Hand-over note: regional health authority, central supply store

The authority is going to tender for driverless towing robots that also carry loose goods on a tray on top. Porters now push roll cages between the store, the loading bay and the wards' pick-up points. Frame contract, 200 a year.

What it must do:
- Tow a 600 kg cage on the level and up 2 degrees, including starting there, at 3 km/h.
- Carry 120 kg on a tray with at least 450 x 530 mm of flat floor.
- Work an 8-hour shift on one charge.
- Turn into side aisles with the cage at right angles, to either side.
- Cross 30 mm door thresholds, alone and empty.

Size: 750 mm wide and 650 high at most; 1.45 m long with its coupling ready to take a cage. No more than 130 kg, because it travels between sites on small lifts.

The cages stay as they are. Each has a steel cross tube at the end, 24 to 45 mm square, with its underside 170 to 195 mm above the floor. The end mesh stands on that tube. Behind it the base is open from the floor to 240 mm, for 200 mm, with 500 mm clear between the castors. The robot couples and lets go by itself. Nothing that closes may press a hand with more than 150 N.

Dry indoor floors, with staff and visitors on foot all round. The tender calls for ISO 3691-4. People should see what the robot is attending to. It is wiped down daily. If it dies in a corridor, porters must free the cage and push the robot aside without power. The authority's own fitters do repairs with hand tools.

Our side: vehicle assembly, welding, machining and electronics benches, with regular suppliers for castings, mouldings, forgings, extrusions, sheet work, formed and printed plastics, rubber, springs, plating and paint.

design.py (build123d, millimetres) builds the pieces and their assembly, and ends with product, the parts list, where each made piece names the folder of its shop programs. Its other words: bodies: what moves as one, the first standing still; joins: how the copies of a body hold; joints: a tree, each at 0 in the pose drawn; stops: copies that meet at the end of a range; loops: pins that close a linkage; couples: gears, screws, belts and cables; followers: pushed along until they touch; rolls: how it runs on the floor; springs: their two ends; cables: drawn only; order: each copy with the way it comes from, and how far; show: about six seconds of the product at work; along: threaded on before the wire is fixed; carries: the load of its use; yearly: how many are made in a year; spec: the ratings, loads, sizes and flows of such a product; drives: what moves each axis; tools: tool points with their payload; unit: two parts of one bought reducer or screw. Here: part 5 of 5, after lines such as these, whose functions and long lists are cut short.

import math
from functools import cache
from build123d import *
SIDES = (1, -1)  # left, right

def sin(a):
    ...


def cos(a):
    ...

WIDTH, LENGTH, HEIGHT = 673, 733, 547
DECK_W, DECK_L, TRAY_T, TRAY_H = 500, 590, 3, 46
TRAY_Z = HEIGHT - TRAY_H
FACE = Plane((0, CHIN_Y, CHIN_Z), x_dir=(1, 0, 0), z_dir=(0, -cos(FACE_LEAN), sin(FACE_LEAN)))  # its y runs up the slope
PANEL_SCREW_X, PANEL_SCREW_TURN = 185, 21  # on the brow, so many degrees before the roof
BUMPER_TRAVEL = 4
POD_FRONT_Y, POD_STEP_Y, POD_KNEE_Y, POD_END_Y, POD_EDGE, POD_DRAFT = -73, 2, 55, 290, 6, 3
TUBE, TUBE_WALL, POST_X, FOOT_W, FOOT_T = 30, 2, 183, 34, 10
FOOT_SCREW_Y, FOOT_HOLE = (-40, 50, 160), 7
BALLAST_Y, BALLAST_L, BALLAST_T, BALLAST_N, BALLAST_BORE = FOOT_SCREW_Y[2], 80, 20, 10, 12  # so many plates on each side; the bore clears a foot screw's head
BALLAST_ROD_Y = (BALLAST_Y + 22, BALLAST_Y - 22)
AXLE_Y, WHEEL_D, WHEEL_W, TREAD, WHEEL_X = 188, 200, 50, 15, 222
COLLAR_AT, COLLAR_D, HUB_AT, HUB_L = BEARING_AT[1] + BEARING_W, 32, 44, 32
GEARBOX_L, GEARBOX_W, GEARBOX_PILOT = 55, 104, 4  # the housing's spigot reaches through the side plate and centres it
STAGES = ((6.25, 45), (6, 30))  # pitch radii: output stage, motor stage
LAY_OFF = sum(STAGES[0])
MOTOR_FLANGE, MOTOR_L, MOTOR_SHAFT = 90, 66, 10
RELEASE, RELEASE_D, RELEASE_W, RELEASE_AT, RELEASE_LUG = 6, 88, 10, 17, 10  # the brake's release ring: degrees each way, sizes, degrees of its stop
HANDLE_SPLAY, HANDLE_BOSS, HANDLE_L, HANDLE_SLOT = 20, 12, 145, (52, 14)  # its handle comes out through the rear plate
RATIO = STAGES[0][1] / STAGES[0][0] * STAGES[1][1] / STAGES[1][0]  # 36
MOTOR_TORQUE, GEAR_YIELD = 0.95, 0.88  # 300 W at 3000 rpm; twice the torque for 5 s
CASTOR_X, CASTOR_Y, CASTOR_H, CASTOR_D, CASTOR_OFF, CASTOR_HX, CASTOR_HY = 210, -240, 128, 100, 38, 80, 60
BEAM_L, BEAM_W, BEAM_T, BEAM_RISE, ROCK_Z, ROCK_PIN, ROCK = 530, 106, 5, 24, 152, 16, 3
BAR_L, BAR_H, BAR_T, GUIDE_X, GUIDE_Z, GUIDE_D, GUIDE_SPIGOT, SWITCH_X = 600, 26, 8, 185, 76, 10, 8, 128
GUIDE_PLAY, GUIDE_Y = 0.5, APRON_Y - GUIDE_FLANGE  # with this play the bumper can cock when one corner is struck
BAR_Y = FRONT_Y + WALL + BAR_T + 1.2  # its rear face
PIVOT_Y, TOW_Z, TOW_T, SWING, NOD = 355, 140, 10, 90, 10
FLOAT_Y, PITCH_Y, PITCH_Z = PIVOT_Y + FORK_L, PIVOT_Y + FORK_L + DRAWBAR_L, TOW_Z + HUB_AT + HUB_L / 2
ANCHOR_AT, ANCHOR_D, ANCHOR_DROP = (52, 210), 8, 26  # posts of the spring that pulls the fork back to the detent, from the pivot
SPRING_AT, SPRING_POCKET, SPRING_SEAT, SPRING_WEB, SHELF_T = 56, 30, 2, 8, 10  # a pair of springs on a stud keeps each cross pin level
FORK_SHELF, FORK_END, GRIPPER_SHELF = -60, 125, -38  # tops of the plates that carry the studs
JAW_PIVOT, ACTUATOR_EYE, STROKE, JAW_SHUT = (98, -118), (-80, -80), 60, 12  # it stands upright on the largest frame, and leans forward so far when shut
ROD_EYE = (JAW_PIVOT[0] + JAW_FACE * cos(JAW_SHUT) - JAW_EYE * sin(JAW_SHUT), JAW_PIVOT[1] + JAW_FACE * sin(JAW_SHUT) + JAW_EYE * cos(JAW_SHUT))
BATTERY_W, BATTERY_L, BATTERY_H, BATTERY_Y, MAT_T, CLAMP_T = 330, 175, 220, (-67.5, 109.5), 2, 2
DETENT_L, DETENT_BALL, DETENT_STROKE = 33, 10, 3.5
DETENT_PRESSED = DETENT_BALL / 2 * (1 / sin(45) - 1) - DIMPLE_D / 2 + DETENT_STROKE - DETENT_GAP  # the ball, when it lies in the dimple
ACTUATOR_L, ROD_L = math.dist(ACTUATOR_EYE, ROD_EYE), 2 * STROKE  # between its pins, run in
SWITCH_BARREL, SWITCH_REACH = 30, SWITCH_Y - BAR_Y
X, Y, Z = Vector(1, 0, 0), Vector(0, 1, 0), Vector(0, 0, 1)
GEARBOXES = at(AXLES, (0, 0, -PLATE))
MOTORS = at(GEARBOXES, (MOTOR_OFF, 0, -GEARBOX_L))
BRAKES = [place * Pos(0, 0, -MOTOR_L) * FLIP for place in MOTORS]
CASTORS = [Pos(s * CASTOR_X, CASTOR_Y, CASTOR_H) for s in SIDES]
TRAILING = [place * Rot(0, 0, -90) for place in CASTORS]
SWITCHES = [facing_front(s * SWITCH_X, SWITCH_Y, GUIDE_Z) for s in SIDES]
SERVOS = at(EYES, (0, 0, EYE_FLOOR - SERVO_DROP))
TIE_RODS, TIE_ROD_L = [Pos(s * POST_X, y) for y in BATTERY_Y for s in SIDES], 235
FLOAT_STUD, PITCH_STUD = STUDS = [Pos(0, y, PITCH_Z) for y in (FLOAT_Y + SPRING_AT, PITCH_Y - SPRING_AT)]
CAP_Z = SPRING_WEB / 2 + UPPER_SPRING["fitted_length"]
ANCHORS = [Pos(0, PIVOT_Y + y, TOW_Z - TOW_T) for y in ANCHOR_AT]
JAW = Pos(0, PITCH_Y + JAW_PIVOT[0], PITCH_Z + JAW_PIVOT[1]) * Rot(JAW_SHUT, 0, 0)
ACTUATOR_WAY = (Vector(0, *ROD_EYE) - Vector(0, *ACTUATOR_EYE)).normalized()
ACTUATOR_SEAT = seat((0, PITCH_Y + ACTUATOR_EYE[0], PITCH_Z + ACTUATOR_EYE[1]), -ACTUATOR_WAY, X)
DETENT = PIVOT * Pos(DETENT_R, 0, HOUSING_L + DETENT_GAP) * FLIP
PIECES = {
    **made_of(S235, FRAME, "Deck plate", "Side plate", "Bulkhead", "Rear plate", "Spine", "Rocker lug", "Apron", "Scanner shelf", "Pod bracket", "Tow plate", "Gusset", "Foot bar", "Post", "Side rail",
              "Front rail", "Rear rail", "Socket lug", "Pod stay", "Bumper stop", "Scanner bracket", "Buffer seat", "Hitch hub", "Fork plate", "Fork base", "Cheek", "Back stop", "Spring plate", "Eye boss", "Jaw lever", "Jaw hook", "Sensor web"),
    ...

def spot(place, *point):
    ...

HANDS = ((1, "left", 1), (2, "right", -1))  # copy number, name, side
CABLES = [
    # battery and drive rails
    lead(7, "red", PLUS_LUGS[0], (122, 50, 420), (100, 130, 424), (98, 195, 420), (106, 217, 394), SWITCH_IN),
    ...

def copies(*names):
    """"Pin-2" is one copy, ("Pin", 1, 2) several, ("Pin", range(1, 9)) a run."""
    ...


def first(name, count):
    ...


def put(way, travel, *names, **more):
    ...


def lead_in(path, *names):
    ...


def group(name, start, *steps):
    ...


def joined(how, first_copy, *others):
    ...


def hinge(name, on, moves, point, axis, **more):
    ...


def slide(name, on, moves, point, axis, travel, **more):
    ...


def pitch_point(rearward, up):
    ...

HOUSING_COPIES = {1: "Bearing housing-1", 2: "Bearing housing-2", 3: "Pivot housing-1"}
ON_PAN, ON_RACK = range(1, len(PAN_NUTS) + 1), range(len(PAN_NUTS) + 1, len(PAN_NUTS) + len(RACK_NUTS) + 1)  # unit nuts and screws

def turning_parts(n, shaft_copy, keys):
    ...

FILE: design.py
def bearing_unit(n, shaft_copy, keys, out, key_way):
    inward = -out
    return group(f"bearing unit {n}", [HOUSING_COPIES[n]], put(inward, 50, ("Outer ring", 2 * n), ("Inner ring", 2 * n)), put(inward, 40, ("Outer spacer", n), ("Inner spacer", n)),
                 put(inward, 30, ("Outer ring", 2 * n - 1), ("Inner ring", 2 * n - 1)), put(inward, 15, ("Bore circlip", n)), put(out, 110, shaft_copy), put(inward, 65, ("Shaft circlip", n)), put(key_way, 20, ("Key", *keys)))


def drive_steps(n, hand, side):
    out = side * X
    return [
        group(f"{hand} drive", [(name, n) for name in ("Gearbox case", "Output gear", "Layshaft", "Motor housing", "Motor stator", "Motor rotor")], put(-out, 55, ("Brake coil", n), ("Brake disc", n), ("Release ring", n)),
              put(-out, 45, ("Brake screw", range(3 * n - 2, 3 * n + 1))), put(-out, 25, ("Encoder case", n), ("Encoder disc", n)), put(-out, 25, ("Encoder screw", 2 * n - 1, 2 * n))),
        put(-Z, 130, f"@{hand} drive"),  # it is held there until the housing's spigot has centred it
        bearing_unit(n, f"Axle-{n}", (2 * n - 1, 2 * n), out, -Y), put(out, 70, f"@bearing unit {n}"), put(out, 35, ("Housing screw", range(4 * n - 3, 4 * n + 1))),
        put(out, 25, ("Gearbox screw", 2 * n - 1, 2 * n)), put(out * sin(HANDLE_SPLAY) + Y * cos(HANDLE_SPLAY), HANDLE_L + 15, ("Release handle", n)),
        put(out, 60, ("Wheel centre", n), ("Tyre", n)), put(out, 10, ("End cap", n)), put(out, 10, ("End lock washer", n)), put(out, 25, ("End screw", n))]


OUT = FACE.z_dir
BROW_OUT = Vector(0, -sin(PANEL_SCREW_TURN), cos(PANEL_SCREW_TURN))
ORDER = [
    # the chassis is welded, bored and coated
    {"put": ["Deck plate-1"]}, put(-Z, 20, first("Side plate", 2)), put(-Z, 130, "Bulkhead-1", "Rear plate-1"), put(-Y, 20, first("Spine", 2)), put(Z, 120, first("Rocker lug", 2)), put(-Y, 50, "Apron-1"),
    put(Z, 20, first("Scanner shelf", 2), first("Pod bracket", 2)), put(Y, 20, "Tow plate-1"), put(Y, 70, first("Gusset", 2)), put(X, 20, "Pod stay-1"), put(-X, 20, "Pod stay-2"),
    put(-Y, 20, first("Bumper stop", 4)), put(Y, 20, first("Scanner bracket", 2), first("Buffer seat", 2)),
    # wheel drives
    *[step for hand in HANDS for step in drive_steps(*hand)],
    # scanners, camera and bumper
    put(-Y, 15, first("Loom grommet", 2), first("Apron grommet", 2)), put(Y, 15, first("Rear grommet", 3)), put(-Z, 10, first("Loom tie", 2), "Lead tie-3"), put(Y, 10, first("Lead tie", 2)),
    *[step for n, hand, _ in HANDS for step in (group(f"{hand} switch", [("Bumper switch", n), ("Switch plunger", n)], put(-Y, 50, ("Switch nut", 2 * n - 1))), put(Y, 55, f"@{hand} switch"))],
    put(-Y, 45, ("Switch nut", 2, 4)), put(-Y, 20, first("Guide bush", 2)), put(-Y, 35, "Floor light-1"), put(-Y, 20, first("Light screw", 2)),
    *[step for n, _, side in HANDS for step in (put(-Z, 40, ("Climbing skid", n)), put(side * X, 10, ("Skid washer", 2 * n - 1, 2 * n)), put(side * X, 25, ("Skid screw", 2 * n - 1, 2 * n)))],
    group("camera", ["Depth camera-1", "Camera front-1", first("Camera lens", 4)], put(Y, 10, "Camera plate-1"), put(Y, 12, first("Camera screw", 2))), put(-Y, 15, "@camera"), put(-Y, 30, first("Camera plate screw", 2)),
    put(Z, 20, first("Laser scanner", 2)), put(Y, 60, ("Laser scanner", 3, 4)), put(-Z, 40, first("Scanner screw", 8)),
    group("bumper", ["Bumper bar-1"], put(Y, 15, first("Bumper pin", 2)), put(-Y, 40, "Bumper skin-1"), put(Y, 60, first("Bumper spring", 2))), put(-Y, 65, "@bumper"), put(Y, 16, first("Guide sleeve", 2)), put(-X, 16, first("Guide circlip", 2)),
    # castors
    group("beam", ["Castor beam-1"], put(Y, 15, "Beam bush-1"), put(-Y, 15, "Beam bush-2"), put(-Z, 10, first("Stop pad", 2))), put(Z, 60, "@beam"),
    lead_in([170 * Y, -140 * Z], "Rocker pin-1"), lead_in([-8 * Y, 40 * Z], "Rocker circlip-1"),
    *[put(-Z, 90, ("Castor plate", n), ("Castor fork", n), ("Castor wheel", n)) for n in (1, 2)], put(Z, 40, first("Castor screw", 8)), put(-Z, 15, first("Castor nut", 8)),
    put(Y, 25, first("Swing buffer", 2)),
    group("pan", ["Drive pan-1"], put(-X, 8, ("Pan nut", 1, 2)), put(X, 8, ("Pan nut", 3, 4)), put(-Y, 8, ("Pan nut", 5, 6)), put(-Z, 8, ("Unit nut", ON_PAN)),
          put(Z, 40, first("Motor driver", 2), first("Contactor", 2), "Converter-1", "Minus post-1"), put(Z, 15, ("Unit screw", ON_PAN))),
    put(-Z, 70, "@pan"), put(X, 15, ("Pan screw", 1, 2)), put(-X, 15, ("Pan screw", 3, 4)), put(Y, 15, ("Pan screw", 5, 6)),
    # hitch pivot
    bearing_unit(3, "Pivot shaft-1", (5,), Z, Y), put(Z, 30, "@bearing unit 3"), put(Z, 30, first("Pivot screw", 4)), put(-Z, 10, "Pivot magnet-1"), put(-Z, 15, "Angle sensor-1"), put(-Z, 15, first("Sensor screw", 2)),
    put(-Z, 15, "Spring anchor-1"),
    # base cover, upper frame, batteries, electronics
    group("base cover", ["Base cover-1"], put(Vector(-0.3, 1, -0.1), 120, "Left slot liner-1"), put(Vector(0.3, 1, -0.1), 120, "Right slot liner-1")), put(Z, 130, "@base cover"), put(Z, 3, first("Cover washer", 4)), put(Z, 20, first("Cover screw", 4)),
    group("upper frame", ["Front rail-1"], put(Y, 20, first("Side rail", 2)), put(Y, 20, "Rear rail-1"), put(-Z, 20, first("Post", 4)), put(-Z, 20, first("Foot bar", 2)), put(X, 10, "Socket lug-1"),
          put(X, 15, ("Rivet nut", 1, 2), ("Tube plug", 1, 2)), put(-X, 15, ("Rivet nut", 3, 4), ("Tube plug", 3, 4)), put(Y, 15, ("Rivet nut", range(5, 9))), put(Z, 15, ("Rivet nut", range(9, 15))),
          put(-Z, 10, "Loom tie-3", ("Lead tie", 4, 5, 6)), put(Z, 20, "Lead socket-1"), put(-Z, 15, "Lead socket nut-1")),
    put(Z, 80, "@upper frame"), lead_in([80 * Z, 80 * X], ("Foot screw", 1, 2, 3)), lead_in([80 * Z, -80 * X], ("Foot screw", 4, 5, 6)),
    # the ballast's plates go in one by one under the side rails, and down over their rods
    *[step for n, _, side in HANDS for step in (
        *[lead_in([20 * Z, (FOOT_SCREW_Y[1] - y) * Y, 60 * side * X], ("Tie rod", 2 * n + 3 + k)) for k, y in enumerate(BALLAST_ROD_Y)],
        *[lead_in([(TIE_ROD_L - FOOT_T + 1 - k * BALLAST_T) * Z, 60 * side * X], ("Ballast plate", BALLAST_N * (n - 1) + k + 1)) for k in range(BALLAST_N)],
        lead_in([27 * Z, 60 * side * X], ("Tie nut", 2 * n + 3, 2 * n + 4)))],
    put(Z, 10, first("Tray spacer", 4)), put(-Z, 50, first("Spacer screw", 4)),
    # the batteries go down between the rails, and the first is pushed forward
    *[lead_in([2 * Z, (BATTERY_Y[1] - y) * Y, 340 * Z] if y < BATTERY_Y[1] else [340 * Z], (name, n)) for n, y in enumerate(BATTERY_Y, 1) for name in ("Battery mat", "Battery")],
    *[step for n, _, side in HANDS for step in (lead_in([12 * Z, 60 * side * X], ("Tie rod", n)), lead_in([20 * Z, -60 * Y, 60 * side * X], ("Tie rod", n + 2)))],
    lead_in([16 * Z, 400 * X], first("Battery clamp", 2)), put(Z, 16, first("Tie nut", 4)),
    group("rack", ["Electronics plate-1"], put(Y, 12, ("Unit nut", ON_RACK), first("Board standoff", 4)), put(-Y, 10, "Computer-1", first("Antenna", 2)), put(-Y, 10, "Safety relay-1", "IO board-1"),
          put(-Y, 15, ("Unit screw", ON_RACK), first("Board screw", 4))),
    put(-Y, 90, "@rack"), put(X, 20, ("Rack screw", 1, 2)), put(-X, 20, ("Rack screw", 3, 4)),
    *[group(f"{hand} pod", [f"{hand.title()} pod-1"], put(-side * X, 20, ("Pod peg", n))) for n, hand, side in HANDS],
    put(Z, 15, first("Stay grommet", 2)), put(Z, 190, "@left pod", "@right pod"), put(Z, 10, ("Cover washer", range(5, 9))),
    put(Vector(sin(POD_DRAFT), 0, 1), 15, ("Cover screw", 5, 6)), put(Vector(-sin(POD_DRAFT), 0, 1), 15, ("Cover screw", 7, 8)),
    # the rear panel is wired on a bench and lifted in over the pivot; its battery leads are then bolted on from above
    group("rear panel", ["Rear panel-1"], put(-Y, 10, "Fan frame-1", "Fan rotor-1"), put(X, 12, ("Fan nut", 1, 2, 5, 6)), put(-X, 12, ("Fan nut", 3, 4, 7, 8)), put(Y, 15, first("Fan screw", 4)),
          put(-Y, 10, "Fan guard-1"), put(-Y, 15, ("Fan screw", range(5, 9))), put(-Y, 30, "Main switch-1", "Main switch knob-1"), put(Y, 12, first("Main switch screw", 2)),
          put(-Y, 15, "Charge breaker-1", "Control breaker-1"), put(Y, 15, first("Breaker nut", 2)), put(Y, 25, "Charge socket-1", "Lead socket-2"), put(-Y, 22, "Socket nut-1", "Lead socket nut-2")),
    lead_in([19 * Y, 14 * Z, 9 * Y, 55 * Z, 60 * Y], "@rear panel"), put(Y, 20, first("Tail screw", 4)),
    put(Z, 10, first("Battery fuse", 2)), put(Z, 10, first("Plus lug", 2), first("Minus lug", 2)), put(Z, 10, first("Fuse bush", 2)), put(Z, 10, first("Terminal washer", 4)),
    put(Z, 45, first("Plus screw", 2), first("Minus screw", 2)), put(Z, 30, first("Terminal cap", 2)),
    # the hood is built on a bench
    *[group(f"{hand} eye", [("Eye bezel", n)], put(-OUT, 10, ("Eye plate", n)), put(-OUT, 25, ("Servo case", n), ("Servo output", n)), put(-OUT, 10, ("Servo screw", 2 * n - 1, 2 * n)), put(OUT, 15, ("Iris", n)),
            put(OUT, 10, ("Eye window", n))) for n, hand, _ in HANDS],
    group("nose", ["Nose-1"], put(Y, 60, "Nose camera-1")),
    group("hood", ["Hood-1"], put(X, 20, "Left flank-1"), put(-X, 20, "Right flank-1"), put(OUT + Z, 20, "Face panel-1"), put(BROW_OUT, 10, ("Panel washer", 1, 3)), put(BROW_OUT, 25, first("Panel screw", 2)),
          put(-BROW_OUT, 15, ("Panel washer", 2, 4)), put(-BROW_OUT, 15, first("Panel nut", 2)), put(-OUT, 20, "@left eye", "@right eye"), put(-OUT, 15, *[first(f"Speaker {part}", 2) for part in ("basket", "cone", "gasket", "terminals")]), put(OUT + Z, 20, "@nose"), put(OUT, 10, "Dome sensor-1"), put(OUT, 15, "Dome-1"),
          put(-OUT, 10, "Loom tie-4")),
    put(Z, 330, "@hood"),
    group("buttons", ["Button pod-1"], put(X, 10, first("Pod insert", 2)), put(-X, 40, "Stop button-1", "Stop head-1"), put(-X, 40, "Push button-1", "Reset cap-1"), put(-X, 40, "Push button-2", "Start cap-1"),
          put(X, 50, "Stop nut-1", first("Button nut", 2)), put(X, 50, "Stop contacts-1"), put(X, 10, "Button bracket-1"), put(X, 12, first("Button pod screw", 2), "Pod grommet-1")),
    put(Z, 20, "@buttons"), put(Z, 10, ("Cover washer", range(9, 13))), put(Z, 25, first("Roof screw", 6)), put(Z, 25, "Lead plug-1"),
    group("tray", ["Tray-1"], put(-Z, 10, first("Tray peg", 4))), put(Z, 60, "@tray"), put(X, 10, ("Peg screw", 1, 3)), put(-X, 10, ("Peg screw", 2, 4)),
    # the towing attachment
    group("fork", ["Hitch hub-1"], put(X, 20, "Fork plate-1"), put(-X, 20, "Fork base-1"), put(-X, 20, "Fork plate-2"), put(Z, 15, "Float stud-1"), put(-Z, 15, "Spring anchor-2")),
    put(Z, 45, "@fork"), put(Z, 10, "End cap-3"), put(Z, 10, "End lock washer-3"), put(Z, 25, "End screw-3"), put(Z, 40, "Detent body-1", "Detent ball-1"), put(-Z, 20, "Swing spring-1"),
    group("drawbar", ["Drawbar-1"], put(X, 20, ("Pitch bush", 1, 3)), put(-X, 20, ("Pitch bush", 2, 4)), put(Z, 10, ("Loom tie", 5, 6))),
    # each lower spring drops over its stud at full length, and each upper one is drawn down by its nut
    put(Z, 130, "Float spring-1"), put(Z, 90, "@drawbar"), put(X, 75, "Hitch pin-1"), put(-X, 8, "Hitch circlip-1"), put(X, 75, "Stop pin-1"),
    group("jaw", ["Jaw lever-1"], put(-X, 10, "Eye boss-3"), put(-X, 20, "Eye boss-4", "Sensor web-1"), put(-X, 20, "Jaw lever-2"), put(Z - Y, 20, "Jaw hook-1"),
          put(-JAW.z_axis.direction, 30, "Sensor nut-3"), put(JAW.y_axis.direction, 35, "Hook sensor-1"), put(JAW.y_axis.direction, 25, "Sensor nut-4")),
    group("gripper", ["Cheek-1"], put(-X, 20, "Spring plate-1", "Eye boss-1"), put(-X, 20, "Eye boss-2"), put(-X, 20, "Cheek-2"), put(Y, 40, "Back stop-1"), put(Y, 10, first("Jaw pad", 2)),
          put(Y, 55, "Cart sensor-1"), put(Y, 10, "Sensor nut-1"), put(-Y, 45, "Sensor nut-2"), put(Z, 15, "Pitch stud-1"), put(Z, 110, "Lower spring-1"),
          put(-Z, 90, "Actuator case-1", "Actuator rod-1"), put(X, 75, "Actuator pin-1"), put(Y, 60, "@jaw"), put(X, 75, "Hitch pin-3", "Rod pin-1"), put(-X, 8, "Hitch circlip-3", first("Actuator circlip", 2))),
    put(-Z, 90, "@gripper"), put(X, 75, "Hitch pin-2"), put(-X, 8, "Hitch circlip-2"), put(X, 75, "Stop pin-2"),
    put(Z, 70, first("Upper spring", 2)), put(Z, 30, first("Spring cap", 2)), put(Z, 25, first("Spring nut", 2)), put(Y, 15, "Lead plug-2"),
]

JOINS = [
    # MIG fillet welds; the tray's pegs are TIG welded
    *joined("weld", "Deck plate-1", first("Side plate", 2), "Bulkhead-1", "Rear plate-1", first("Pod bracket", 2)),
    *[j for n in (1, 2) for j in (*joined("weld", f"Side plate-{n}", "Bulkhead-1", "Rear plate-1", ("Pod stay", n)), *joined("weld", f"Spine-{n}", "Bulkhead-1", "Apron-1", first("Rocker lug", 2)),
                                  *joined("weld", f"Gusset-{n}", "Rear plate-1", "Tow plate-1"), *joined("weld", f"Foot bar-{n}", ("Post", n, n + 2)), *joined("weld", f"Side rail-{n}", "Front rail-1", "Rear rail-1"),
                                  *joined("weld", f"Fork plate-{n}", "Hitch hub-1", "Fork base-1"), *joined("weld", f"Cheek-{n}", "Back stop-1", "Spring plate-1", ("Eye boss", n)),
                                  *joined("weld", f"Jaw lever-{n}", "Jaw hook-1", "Sensor web-1", ("Eye boss", n + 2)))],
    *joined("weld", "Apron-1", first("Scanner shelf", 2), first("Bumper stop", 4)), *joined("weld", "Rear plate-1", "Tow plate-1", first("Scanner bracket", 2), first("Buffer seat", 2)),
    *joined("weld", "Front rail-1", ("Post", 1, 2)), *joined("weld", "Rear rail-1", ("Post", 3, 4)),
    *joined("weld", "Side rail-2", "Socket lug-1"), *joined("weld", "Tray-1", first("Tray peg", 4)),
    # bearings, clips and bushes
    *[j for n, copy in enumerate(("Axle-1", "Axle-2", "Pivot shaft-1"), 1) for j in (*joined("press", copy, ("Inner ring", 2 * n - 1, 2 * n)), *joined("snap", copy, ("Shaft circlip", n)),
                                                                                     *joined("snap", HOUSING_COPIES[n], ("Bore circlip", n)))],
    *[j for n in (1, 2) for j in joined("snap", f"Bumper pin-{n}", ("Guide circlip", n))], *[j for n in (1, 2, 3) for j in joined("snap", f"Hitch pin-{n}", ("Hitch circlip", n))],
    *joined("snap", "Rocker pin-1", "Rocker circlip-1"), *joined("snap", "Actuator pin-1", "Actuator circlip-1"), *joined("snap", "Rod pin-1", "Actuator circlip-2"),
    *joined("press", "Castor beam-1", first("Beam bush", 2)), *joined("press", "Apron-1", first("Guide bush", 2)), *joined("press", "Drawbar-1", first("Pitch bush", 4), first("Stop pin", 2)),
    *joined("press", "Bumper bar-1", first("Bumper pin", 2)),
    # The brake's disc slides on a hub that is keyed to the rotor, and the encoder's disc has a set screw
    *[j for n in (1, 2) for j in joined("press", f"Motor rotor-{n}", ("Brake disc", n), ("Encoder disc", n))],
    # Nuts and standoffs are clinched, the knurled inserts melted in, and the caps stretched on
    *joined("press", "Drive pan-1", first("Pan nut", 6), ("Unit nut", ON_PAN)), *joined("press", "Electronics plate-1", ("Unit nut", ON_RACK), first("Board standoff", 4)),
    *joined("press", "Button pod-1", first("Pod insert", 2)), *[j for n in (1, 2) for j in joined("press", f"Battery fuse-{n}", ("Terminal cap", n))],
    # grommets, rivet nuts and plugs
    *[j for n in (1, 2) for j in joined("snap", f"Pod stay-{n}", ("Stay grommet", n))],
    *joined("snap", "Bulkhead-1", first("Loom grommet", 2)), *joined("snap", "Apron-1", first("Apron grommet", 2)), *joined("snap", "Rear plate-1", first("Rear grommet", 3)), *joined("snap", "Button bracket-1", "Pod grommet-1"),
    *[j for n in range(1, 5) for j in joined("crimp", f"Post-{n}", ("Rivet nut", 2 * n - 1, 2 * n))], *joined("crimp", "Side rail-1", ("Rivet nut", 9, 10, 11)), *joined("crimp", "Side rail-2", ("Rivet nut", 12, 13, 14)),
    *joined("press", "Front rail-1", ("Tube plug", 1, 3)), *joined("press", "Rear rail-1", ("Tube plug", 2, 4)),
    *joined("glue", "Hitch hub-1", "Detent body-1"),  # thread-locker, once it is set
    # Each iris is bonded to its servo's horn, which pulls off the spline; horn and shaft are one piece here
    *[j for n in (1, 2) for j in joined("glue", f"Servo output-{n}", ("Iris", n))],
    # bonded covers and pads; tie bases are self-adhesive
    *[j for n, hand, _ in HANDS for j in (*joined("glue", f"Eye bezel-{n}", "Hood-1", ("Eye plate", n), ("Eye window", n)), *joined("glue", f"{hand.title()} pod-1", ("Pod peg", n)))],
    *joined("glue", "Deck plate-1", first("Loom tie", 2)), *joined("glue", "Apron-1", first("Lead tie", 2)), *joined("glue", "Tow plate-1", "Lead tie-3"), *joined("glue", "Front rail-1", "Loom tie-3", ("Lead tie", 4, 5, 6)),
    *joined("glue", "Hood-1", "Left flank-1", "Right flank-1", "Face panel-1", first("Speaker gasket", 2), "Loom tie-4"), *joined("glue", "Face panel-1", "Nose-1", "Dome-1", "Dome sensor-1"), *joined("glue", "Nose-1", "Nose camera-1"),
    *joined("glue", "Base cover-1", "Left slot liner-1", "Right slot liner-1"), *joined("glue", "Bumper bar-1", "Bumper skin-1"), *joined("glue", "Castor beam-1", first("Stop pad", 2)),
    *joined("glue", "Deck plate-1", first("Battery mat", 2)), *joined("glue", "Back stop-1", first("Jaw pad", 2)), *joined("glue", "Drawbar-1", ("Loom tie", 5, 6)), *joined("glue", "Pivot shaft-1", "Pivot magnet-1"),
]

BODIES = {
    "frame": ["Deck plate-1"],
    **{name: copies(*parts) for n, hand, _ in HANDS for name, parts in {
        f"{hand} wheel": [*turning_parts(n, f"Axle-{n}", (2 * n - 1, 2 * n)), ("Wheel centre", n), ("Tyre", n), ("Output gear", n)],
        f"{hand} layshaft": [("Layshaft", n)],
        f"{hand} rotor": [("Motor rotor", n), ("Brake disc", n), ("Encoder disc", n)],
        f"{hand} release": [("Release ring", n), ("Release handle", n)],
        f"{hand} castor fork": [("Castor fork", n)],
        f"{hand} castor wheel": [("Castor wheel", n)],
        f"{hand} eye": [("Servo output", n), ("Iris", n)],
        f"{hand} plunger": [("Switch plunger", n)]}.items()},
    "beam": copies("Castor beam-1", first("Beam bush", 2), first("Stop pad", 2), first("Castor plate", 2), first("Castor screw", 8), first("Castor nut", 8)),
    "bumper": copies("Bumper skin-1", "Bumper bar-1", first("Bumper pin", 2), first("Guide circlip", 2)),
    "fork": copies(*turning_parts(3, "Pivot shaft-1", (5,)), "Pivot magnet-1", "Hitch hub-1", first("Fork plate", 2), "Fork base-1", "Detent body-1", "Spring anchor-2", "Float stud-1", "Spring cap-1", "Spring nut-1",
                   "Hitch pin-1", "Hitch circlip-1"),
    "detent": ["Detent ball-1"],
    "drawbar": copies("Drawbar-1", first("Pitch bush", 4), first("Stop pin", 2), ("Loom tie", 5, 6), "Float spring-1", "Lower spring-1", first("Upper spring", 2)),
    "gripper": copies(first("Cheek", 2), "Back stop-1", "Spring plate-1", first("Eye boss", 2), first("Jaw pad", 2), "Cart sensor-1", first("Sensor nut", 2), "Pitch stud-1", "Spring cap-2", "Spring nut-2",
                      ("Hitch pin", 2, 3), ("Hitch circlip", 2, 3), "Actuator pin-1", "Actuator circlip-1"),
    "jaw": copies(first("Jaw lever", 2), "Jaw hook-1", "Sensor web-1", "Hook sensor-1", ("Sensor nut", 3, 4), ("Eye boss", 3, 4), "Rod pin-1", "Actuator circlip-2"),
    "actuator": ["Actuator case-1"],
    "rod": ["Actuator rod-1"],
}

JOINTS = [
    hinge("beam rock", "frame", "beam", (0, CASTOR_Y, ROCK_Z), Y, range=[-ROCK, ROCK], holds_by="load"),  # nothing holds it but the floor under both castors
    slide("bumper", "frame", "bumper", (0, BAR_Y, GUIDE_Z), Y, BUMPER_TRAVEL),
    *[joint for n, hand, side in HANDS for joint in (
        hinge(f"{hand} wheel", "frame", f"{hand} wheel", (side * (WHEEL_X + WHEEL_W / 2), AXLE_Y, WHEEL_D / 2), X),
        hinge(f"{hand} layshaft", "frame", f"{hand} layshaft", spot(GEARBOXES[n - 1], LAY_OFF, 0, -GEARBOX_L / 2), X),
        hinge(f"{hand} rotor", "frame", f"{hand} rotor", spot(MOTORS[n - 1], 0, 0, -MOTOR_L / 2), X),
        hinge(f"{hand} release", "frame", f"{hand} release", spot(BRAKES[n - 1], 0, 0, RELEASE_AT), X, range=[-RELEASE, RELEASE], holds_by=[f"Release ring-{n}", f"Brake coil-{n}"]),
        hinge(f"{hand} swivel", "beam", f"{hand} castor fork", spot(CASTORS[n - 1], 0, 0, -10), Z),
        hinge(f"{hand} castor", f"{hand} castor fork", f"{hand} castor wheel", spot(TRAILING[n - 1], -CASTOR_OFF, 0, CASTOR_D / 2 - CASTOR_H), X),
        hinge(f"{hand} eye", "frame", f"{hand} eye", spot(SERVOS[n - 1], 0, 0, 6), OUT, range=[-135, 135]),
        slide(f"{hand} switch", "frame", f"{hand} plunger", spot(SWITCHES[n - 1], 0, 0, SWITCH_BARREL), Y, BUMPER_TRAVEL))],
    hinge("hitch swing", "frame", "fork", (0, PIVOT_Y, TOW_Z + COLLAR_AT / 2), Z, range=[-SWING, SWING], holds_by=["Detent ball-1", "Pivot housing-1"]),
    {**slide("detent", "fork", "detent", DETENT.position, Z, DETENT_STROKE), "range": [-DETENT_PRESSED, DETENT_STROKE - DETENT_PRESSED]},
    hinge("hitch float", "fork", "drawbar", (0, FLOAT_Y, PITCH_Z), X, range=[-NOD, NOD]),
    hinge("hitch pitch", "drawbar", "gripper", pitch_point(0, 0), X, range=[-NOD, NOD]),
    hinge("jaw pivot", "gripper", "jaw", pitch_point(*JAW_PIVOT), X),
    hinge("actuator tilt", "gripper", "actuator", pitch_point(*ACTUATOR_EYE), X),
    slide("jaw", "actuator", "rod", spot(ACTUATOR_SEAT, 0, 0, ROD_L / 3 - ACTUATOR_L), ACTUATOR_WAY, STROKE),
]

WHEEL_TORQUE = round(MOTOR_TORQUE * RATIO * GEAR_YIELD)

product = {
    "name": "Cart-towing mobile robot",
    "yearly": 200,
    "pieces": PIECES,
    "bodies": BODIES,
    "joins": JOINS,
    "joints": JOINTS,
    "loops": [{"between": ["rod", "jaw"], "at": pitch_point(*ROD_EYE), "axis": list(X)}],
    "couples": [couple for n, hand, _ in HANDS for couple in (
        {"follows": f"{hand} layshaft", "drive": f"{hand} wheel", "ratio": -STAGES[0][1] / STAGES[0][0], "between": [f"Layshaft-{n}", f"Output gear-{n}"], "unit": True},
        {"follows": f"{hand} rotor", "drive": f"{hand} layshaft", "ratio": -STAGES[1][1] / STAGES[1][0], "between": [f"Motor rotor-{n}", f"Layshaft-{n}"], "unit": True})],
    "followers": [*[{"joint": f"{hand} switch", "between": [f"Switch plunger-{n}", "Bumper bar-1"], "toward": -1} for n, hand, _ in HANDS],
                  {"joint": "detent", "between": ["Detent ball-1", "Pivot housing-1"], "toward": -1}],
    "stops": [
        *[{"joint": "beam rock", "at": side * ROCK, "between": [f"Stop pad-{n}", f"Spine-{n}"]} for n, _, side in HANDS],
        *[{"joint": "hitch swing", "at": -side * SWING, "between": [f"Fork plate-{n}", f"Swing buffer-{n}"]} for n, _, side in HANDS],
        *[{"joint": f"{hand} release", "at": side * RELEASE, "between": [f"Release ring-{n}", f"Brake coil-{n}"]} for n, hand, _ in HANDS for side in SIDES],
        *[{"joint": "hitch float", "at": side * NOD, "between": ["Fork plate-1", "Stop pin-1"]} for side in SIDES],
        *[{"joint": "hitch pitch", "at": side * NOD, "between": ["Cheek-1", "Stop pin-2"]} for side in SIDES],
        {"joint": "bumper", "at": 0, "between": ["Guide circlip-1", "Guide sleeve-1"]},
        {"joint": "bumper", "at": BUMPER_TRAVEL, "between": ["Bumper bar-1", "Bumper stop-1"]}],
    "springs": [
        *[{"copy": f"Bumper spring-{n}", "from": ["frame", [side * GUIDE_X, GUIDE_Y, GUIDE_Z]], "to": ["bumper", [side * GUIDE_X, BAR_Y, GUIDE_Z]]} for n, _, side in HANDS],
        *[{"copy": copy, "from": ["drawbar", list(spot(place, 0, 0, math.copysign(SPRING_WEB / 2, end)))], "to": [body, list(spot(place, 0, 0, end))]}
          for copy, body, place, end in (("Float spring-1", "fork", FLOAT_STUD, FORK_SHELF - SPRING_SEAT), ("Upper spring-1", "fork", FLOAT_STUD, CAP_Z),
                                         ("Lower spring-1", "gripper", PITCH_STUD, GRIPPER_SHELF - SPRING_SEAT), ("Upper spring-2", "gripper", PITCH_STUD, CAP_Z))],
        {"copy": "Swing spring-1", "from": ["frame", list(spot(ANCHORS[0], 0, ANCHOR_D / 2, -ANCHOR_DROP))], "to": ["fork", list(spot(ANCHORS[1], 0, -ANCHOR_D / 2, -ANCHOR_DROP))]}],
    "drives": [
        *[{"joint": f"{hand} wheel", "by": [f"Motor stator-{n}", f"Motor rotor-{n}"], "rated": WHEEL_TORQUE, "peak": 2 * WHEEL_TORQUE, "speed": 480, "brake": True} for n, hand, _ in HANDS],
        *[{"joint": f"{hand} eye", "by": [f"Servo case-{n}", f"Servo output-{n}"], "rated": 0.06, "peak": 0.18, "speed": 400} for n, hand, _ in HANDS],
        {"joint": "jaw", "by": ["Actuator case-1", "Actuator rod-1"], "rated": 2000, "peak": 2000, "speed": 8, "brake": True}],
    "tools": [{"on": "Tray-1", "at": [0, 0, TRAY_Z + TRAY_T], "payload_kg": 120}],
    "rolls": {"along": [0, -1, 0], "wheels": [[f"{hand} {joint}", f"{copy}-{n}"] for joint, copy in (("wheel", "Tyre"), ("castor", "Castor wheel")) for n, hand, _ in HANDS]},
    "carries": [{"on": ["Tray-1"], "newtons": 1180}],
    "cables": CABLES,
    "order": ORDER,
    "show": [
        {"light": True, "move": {"jaw": STROKE, "left eye": -90, "right eye": 14}, "seconds": 1},
        {"move": {"roll": -250, "left swivel": 180, "right swivel": 180}, "seconds": 1},
        {"move": {"jaw": 0, "left eye": 0, "right eye": 104}, "seconds": 1},
        {"move": {"roll": 150, "left swivel": 0, "right swivel": 0, "hitch swing": 50, "hitch float": 6, "hitch pitch": -6, "left eye": -104, "right eye": 0}, "seconds": 1.3},
        {"move": {"roll": 600, "hitch swing": -50, "hitch float": -6, "hitch pitch": 6, "left eye": 40, "right eye": 135}, "seconds": 1.5},
        {"move": {"roll": 800, "hitch swing": 0, "hitch float": 0, "hitch pitch": 0, "left eye": 0, "right eye": 0}, "seconds": 1}],
    "spec": {"size": [None, WIDTH, HEIGHT], "grams": 124000, "volts": 25.6, "watts": 320, "run_hours": 8,  # watts: the most that the packs can give, as a mean, for 8 h; the gripper stands out behind LENGTH
             "work": [{"drive": "jaw", "by": "motor", "out": "jaw pivot", "travel": 60, "newtons": 110000, "rated": 2000}],
             "loads": [{"on": "Jaw hook-1", "newtons": 620, "way": [0, 1, 0]},  # a 600 kg cart, started on a slope of 2 deg; on a floor of friction 0.6 that takes the ballast
                       {"on": "Bumper bar-1", "newtons": 1200, "way": [0, 1, 0]}]},  # the drives' peak push
}
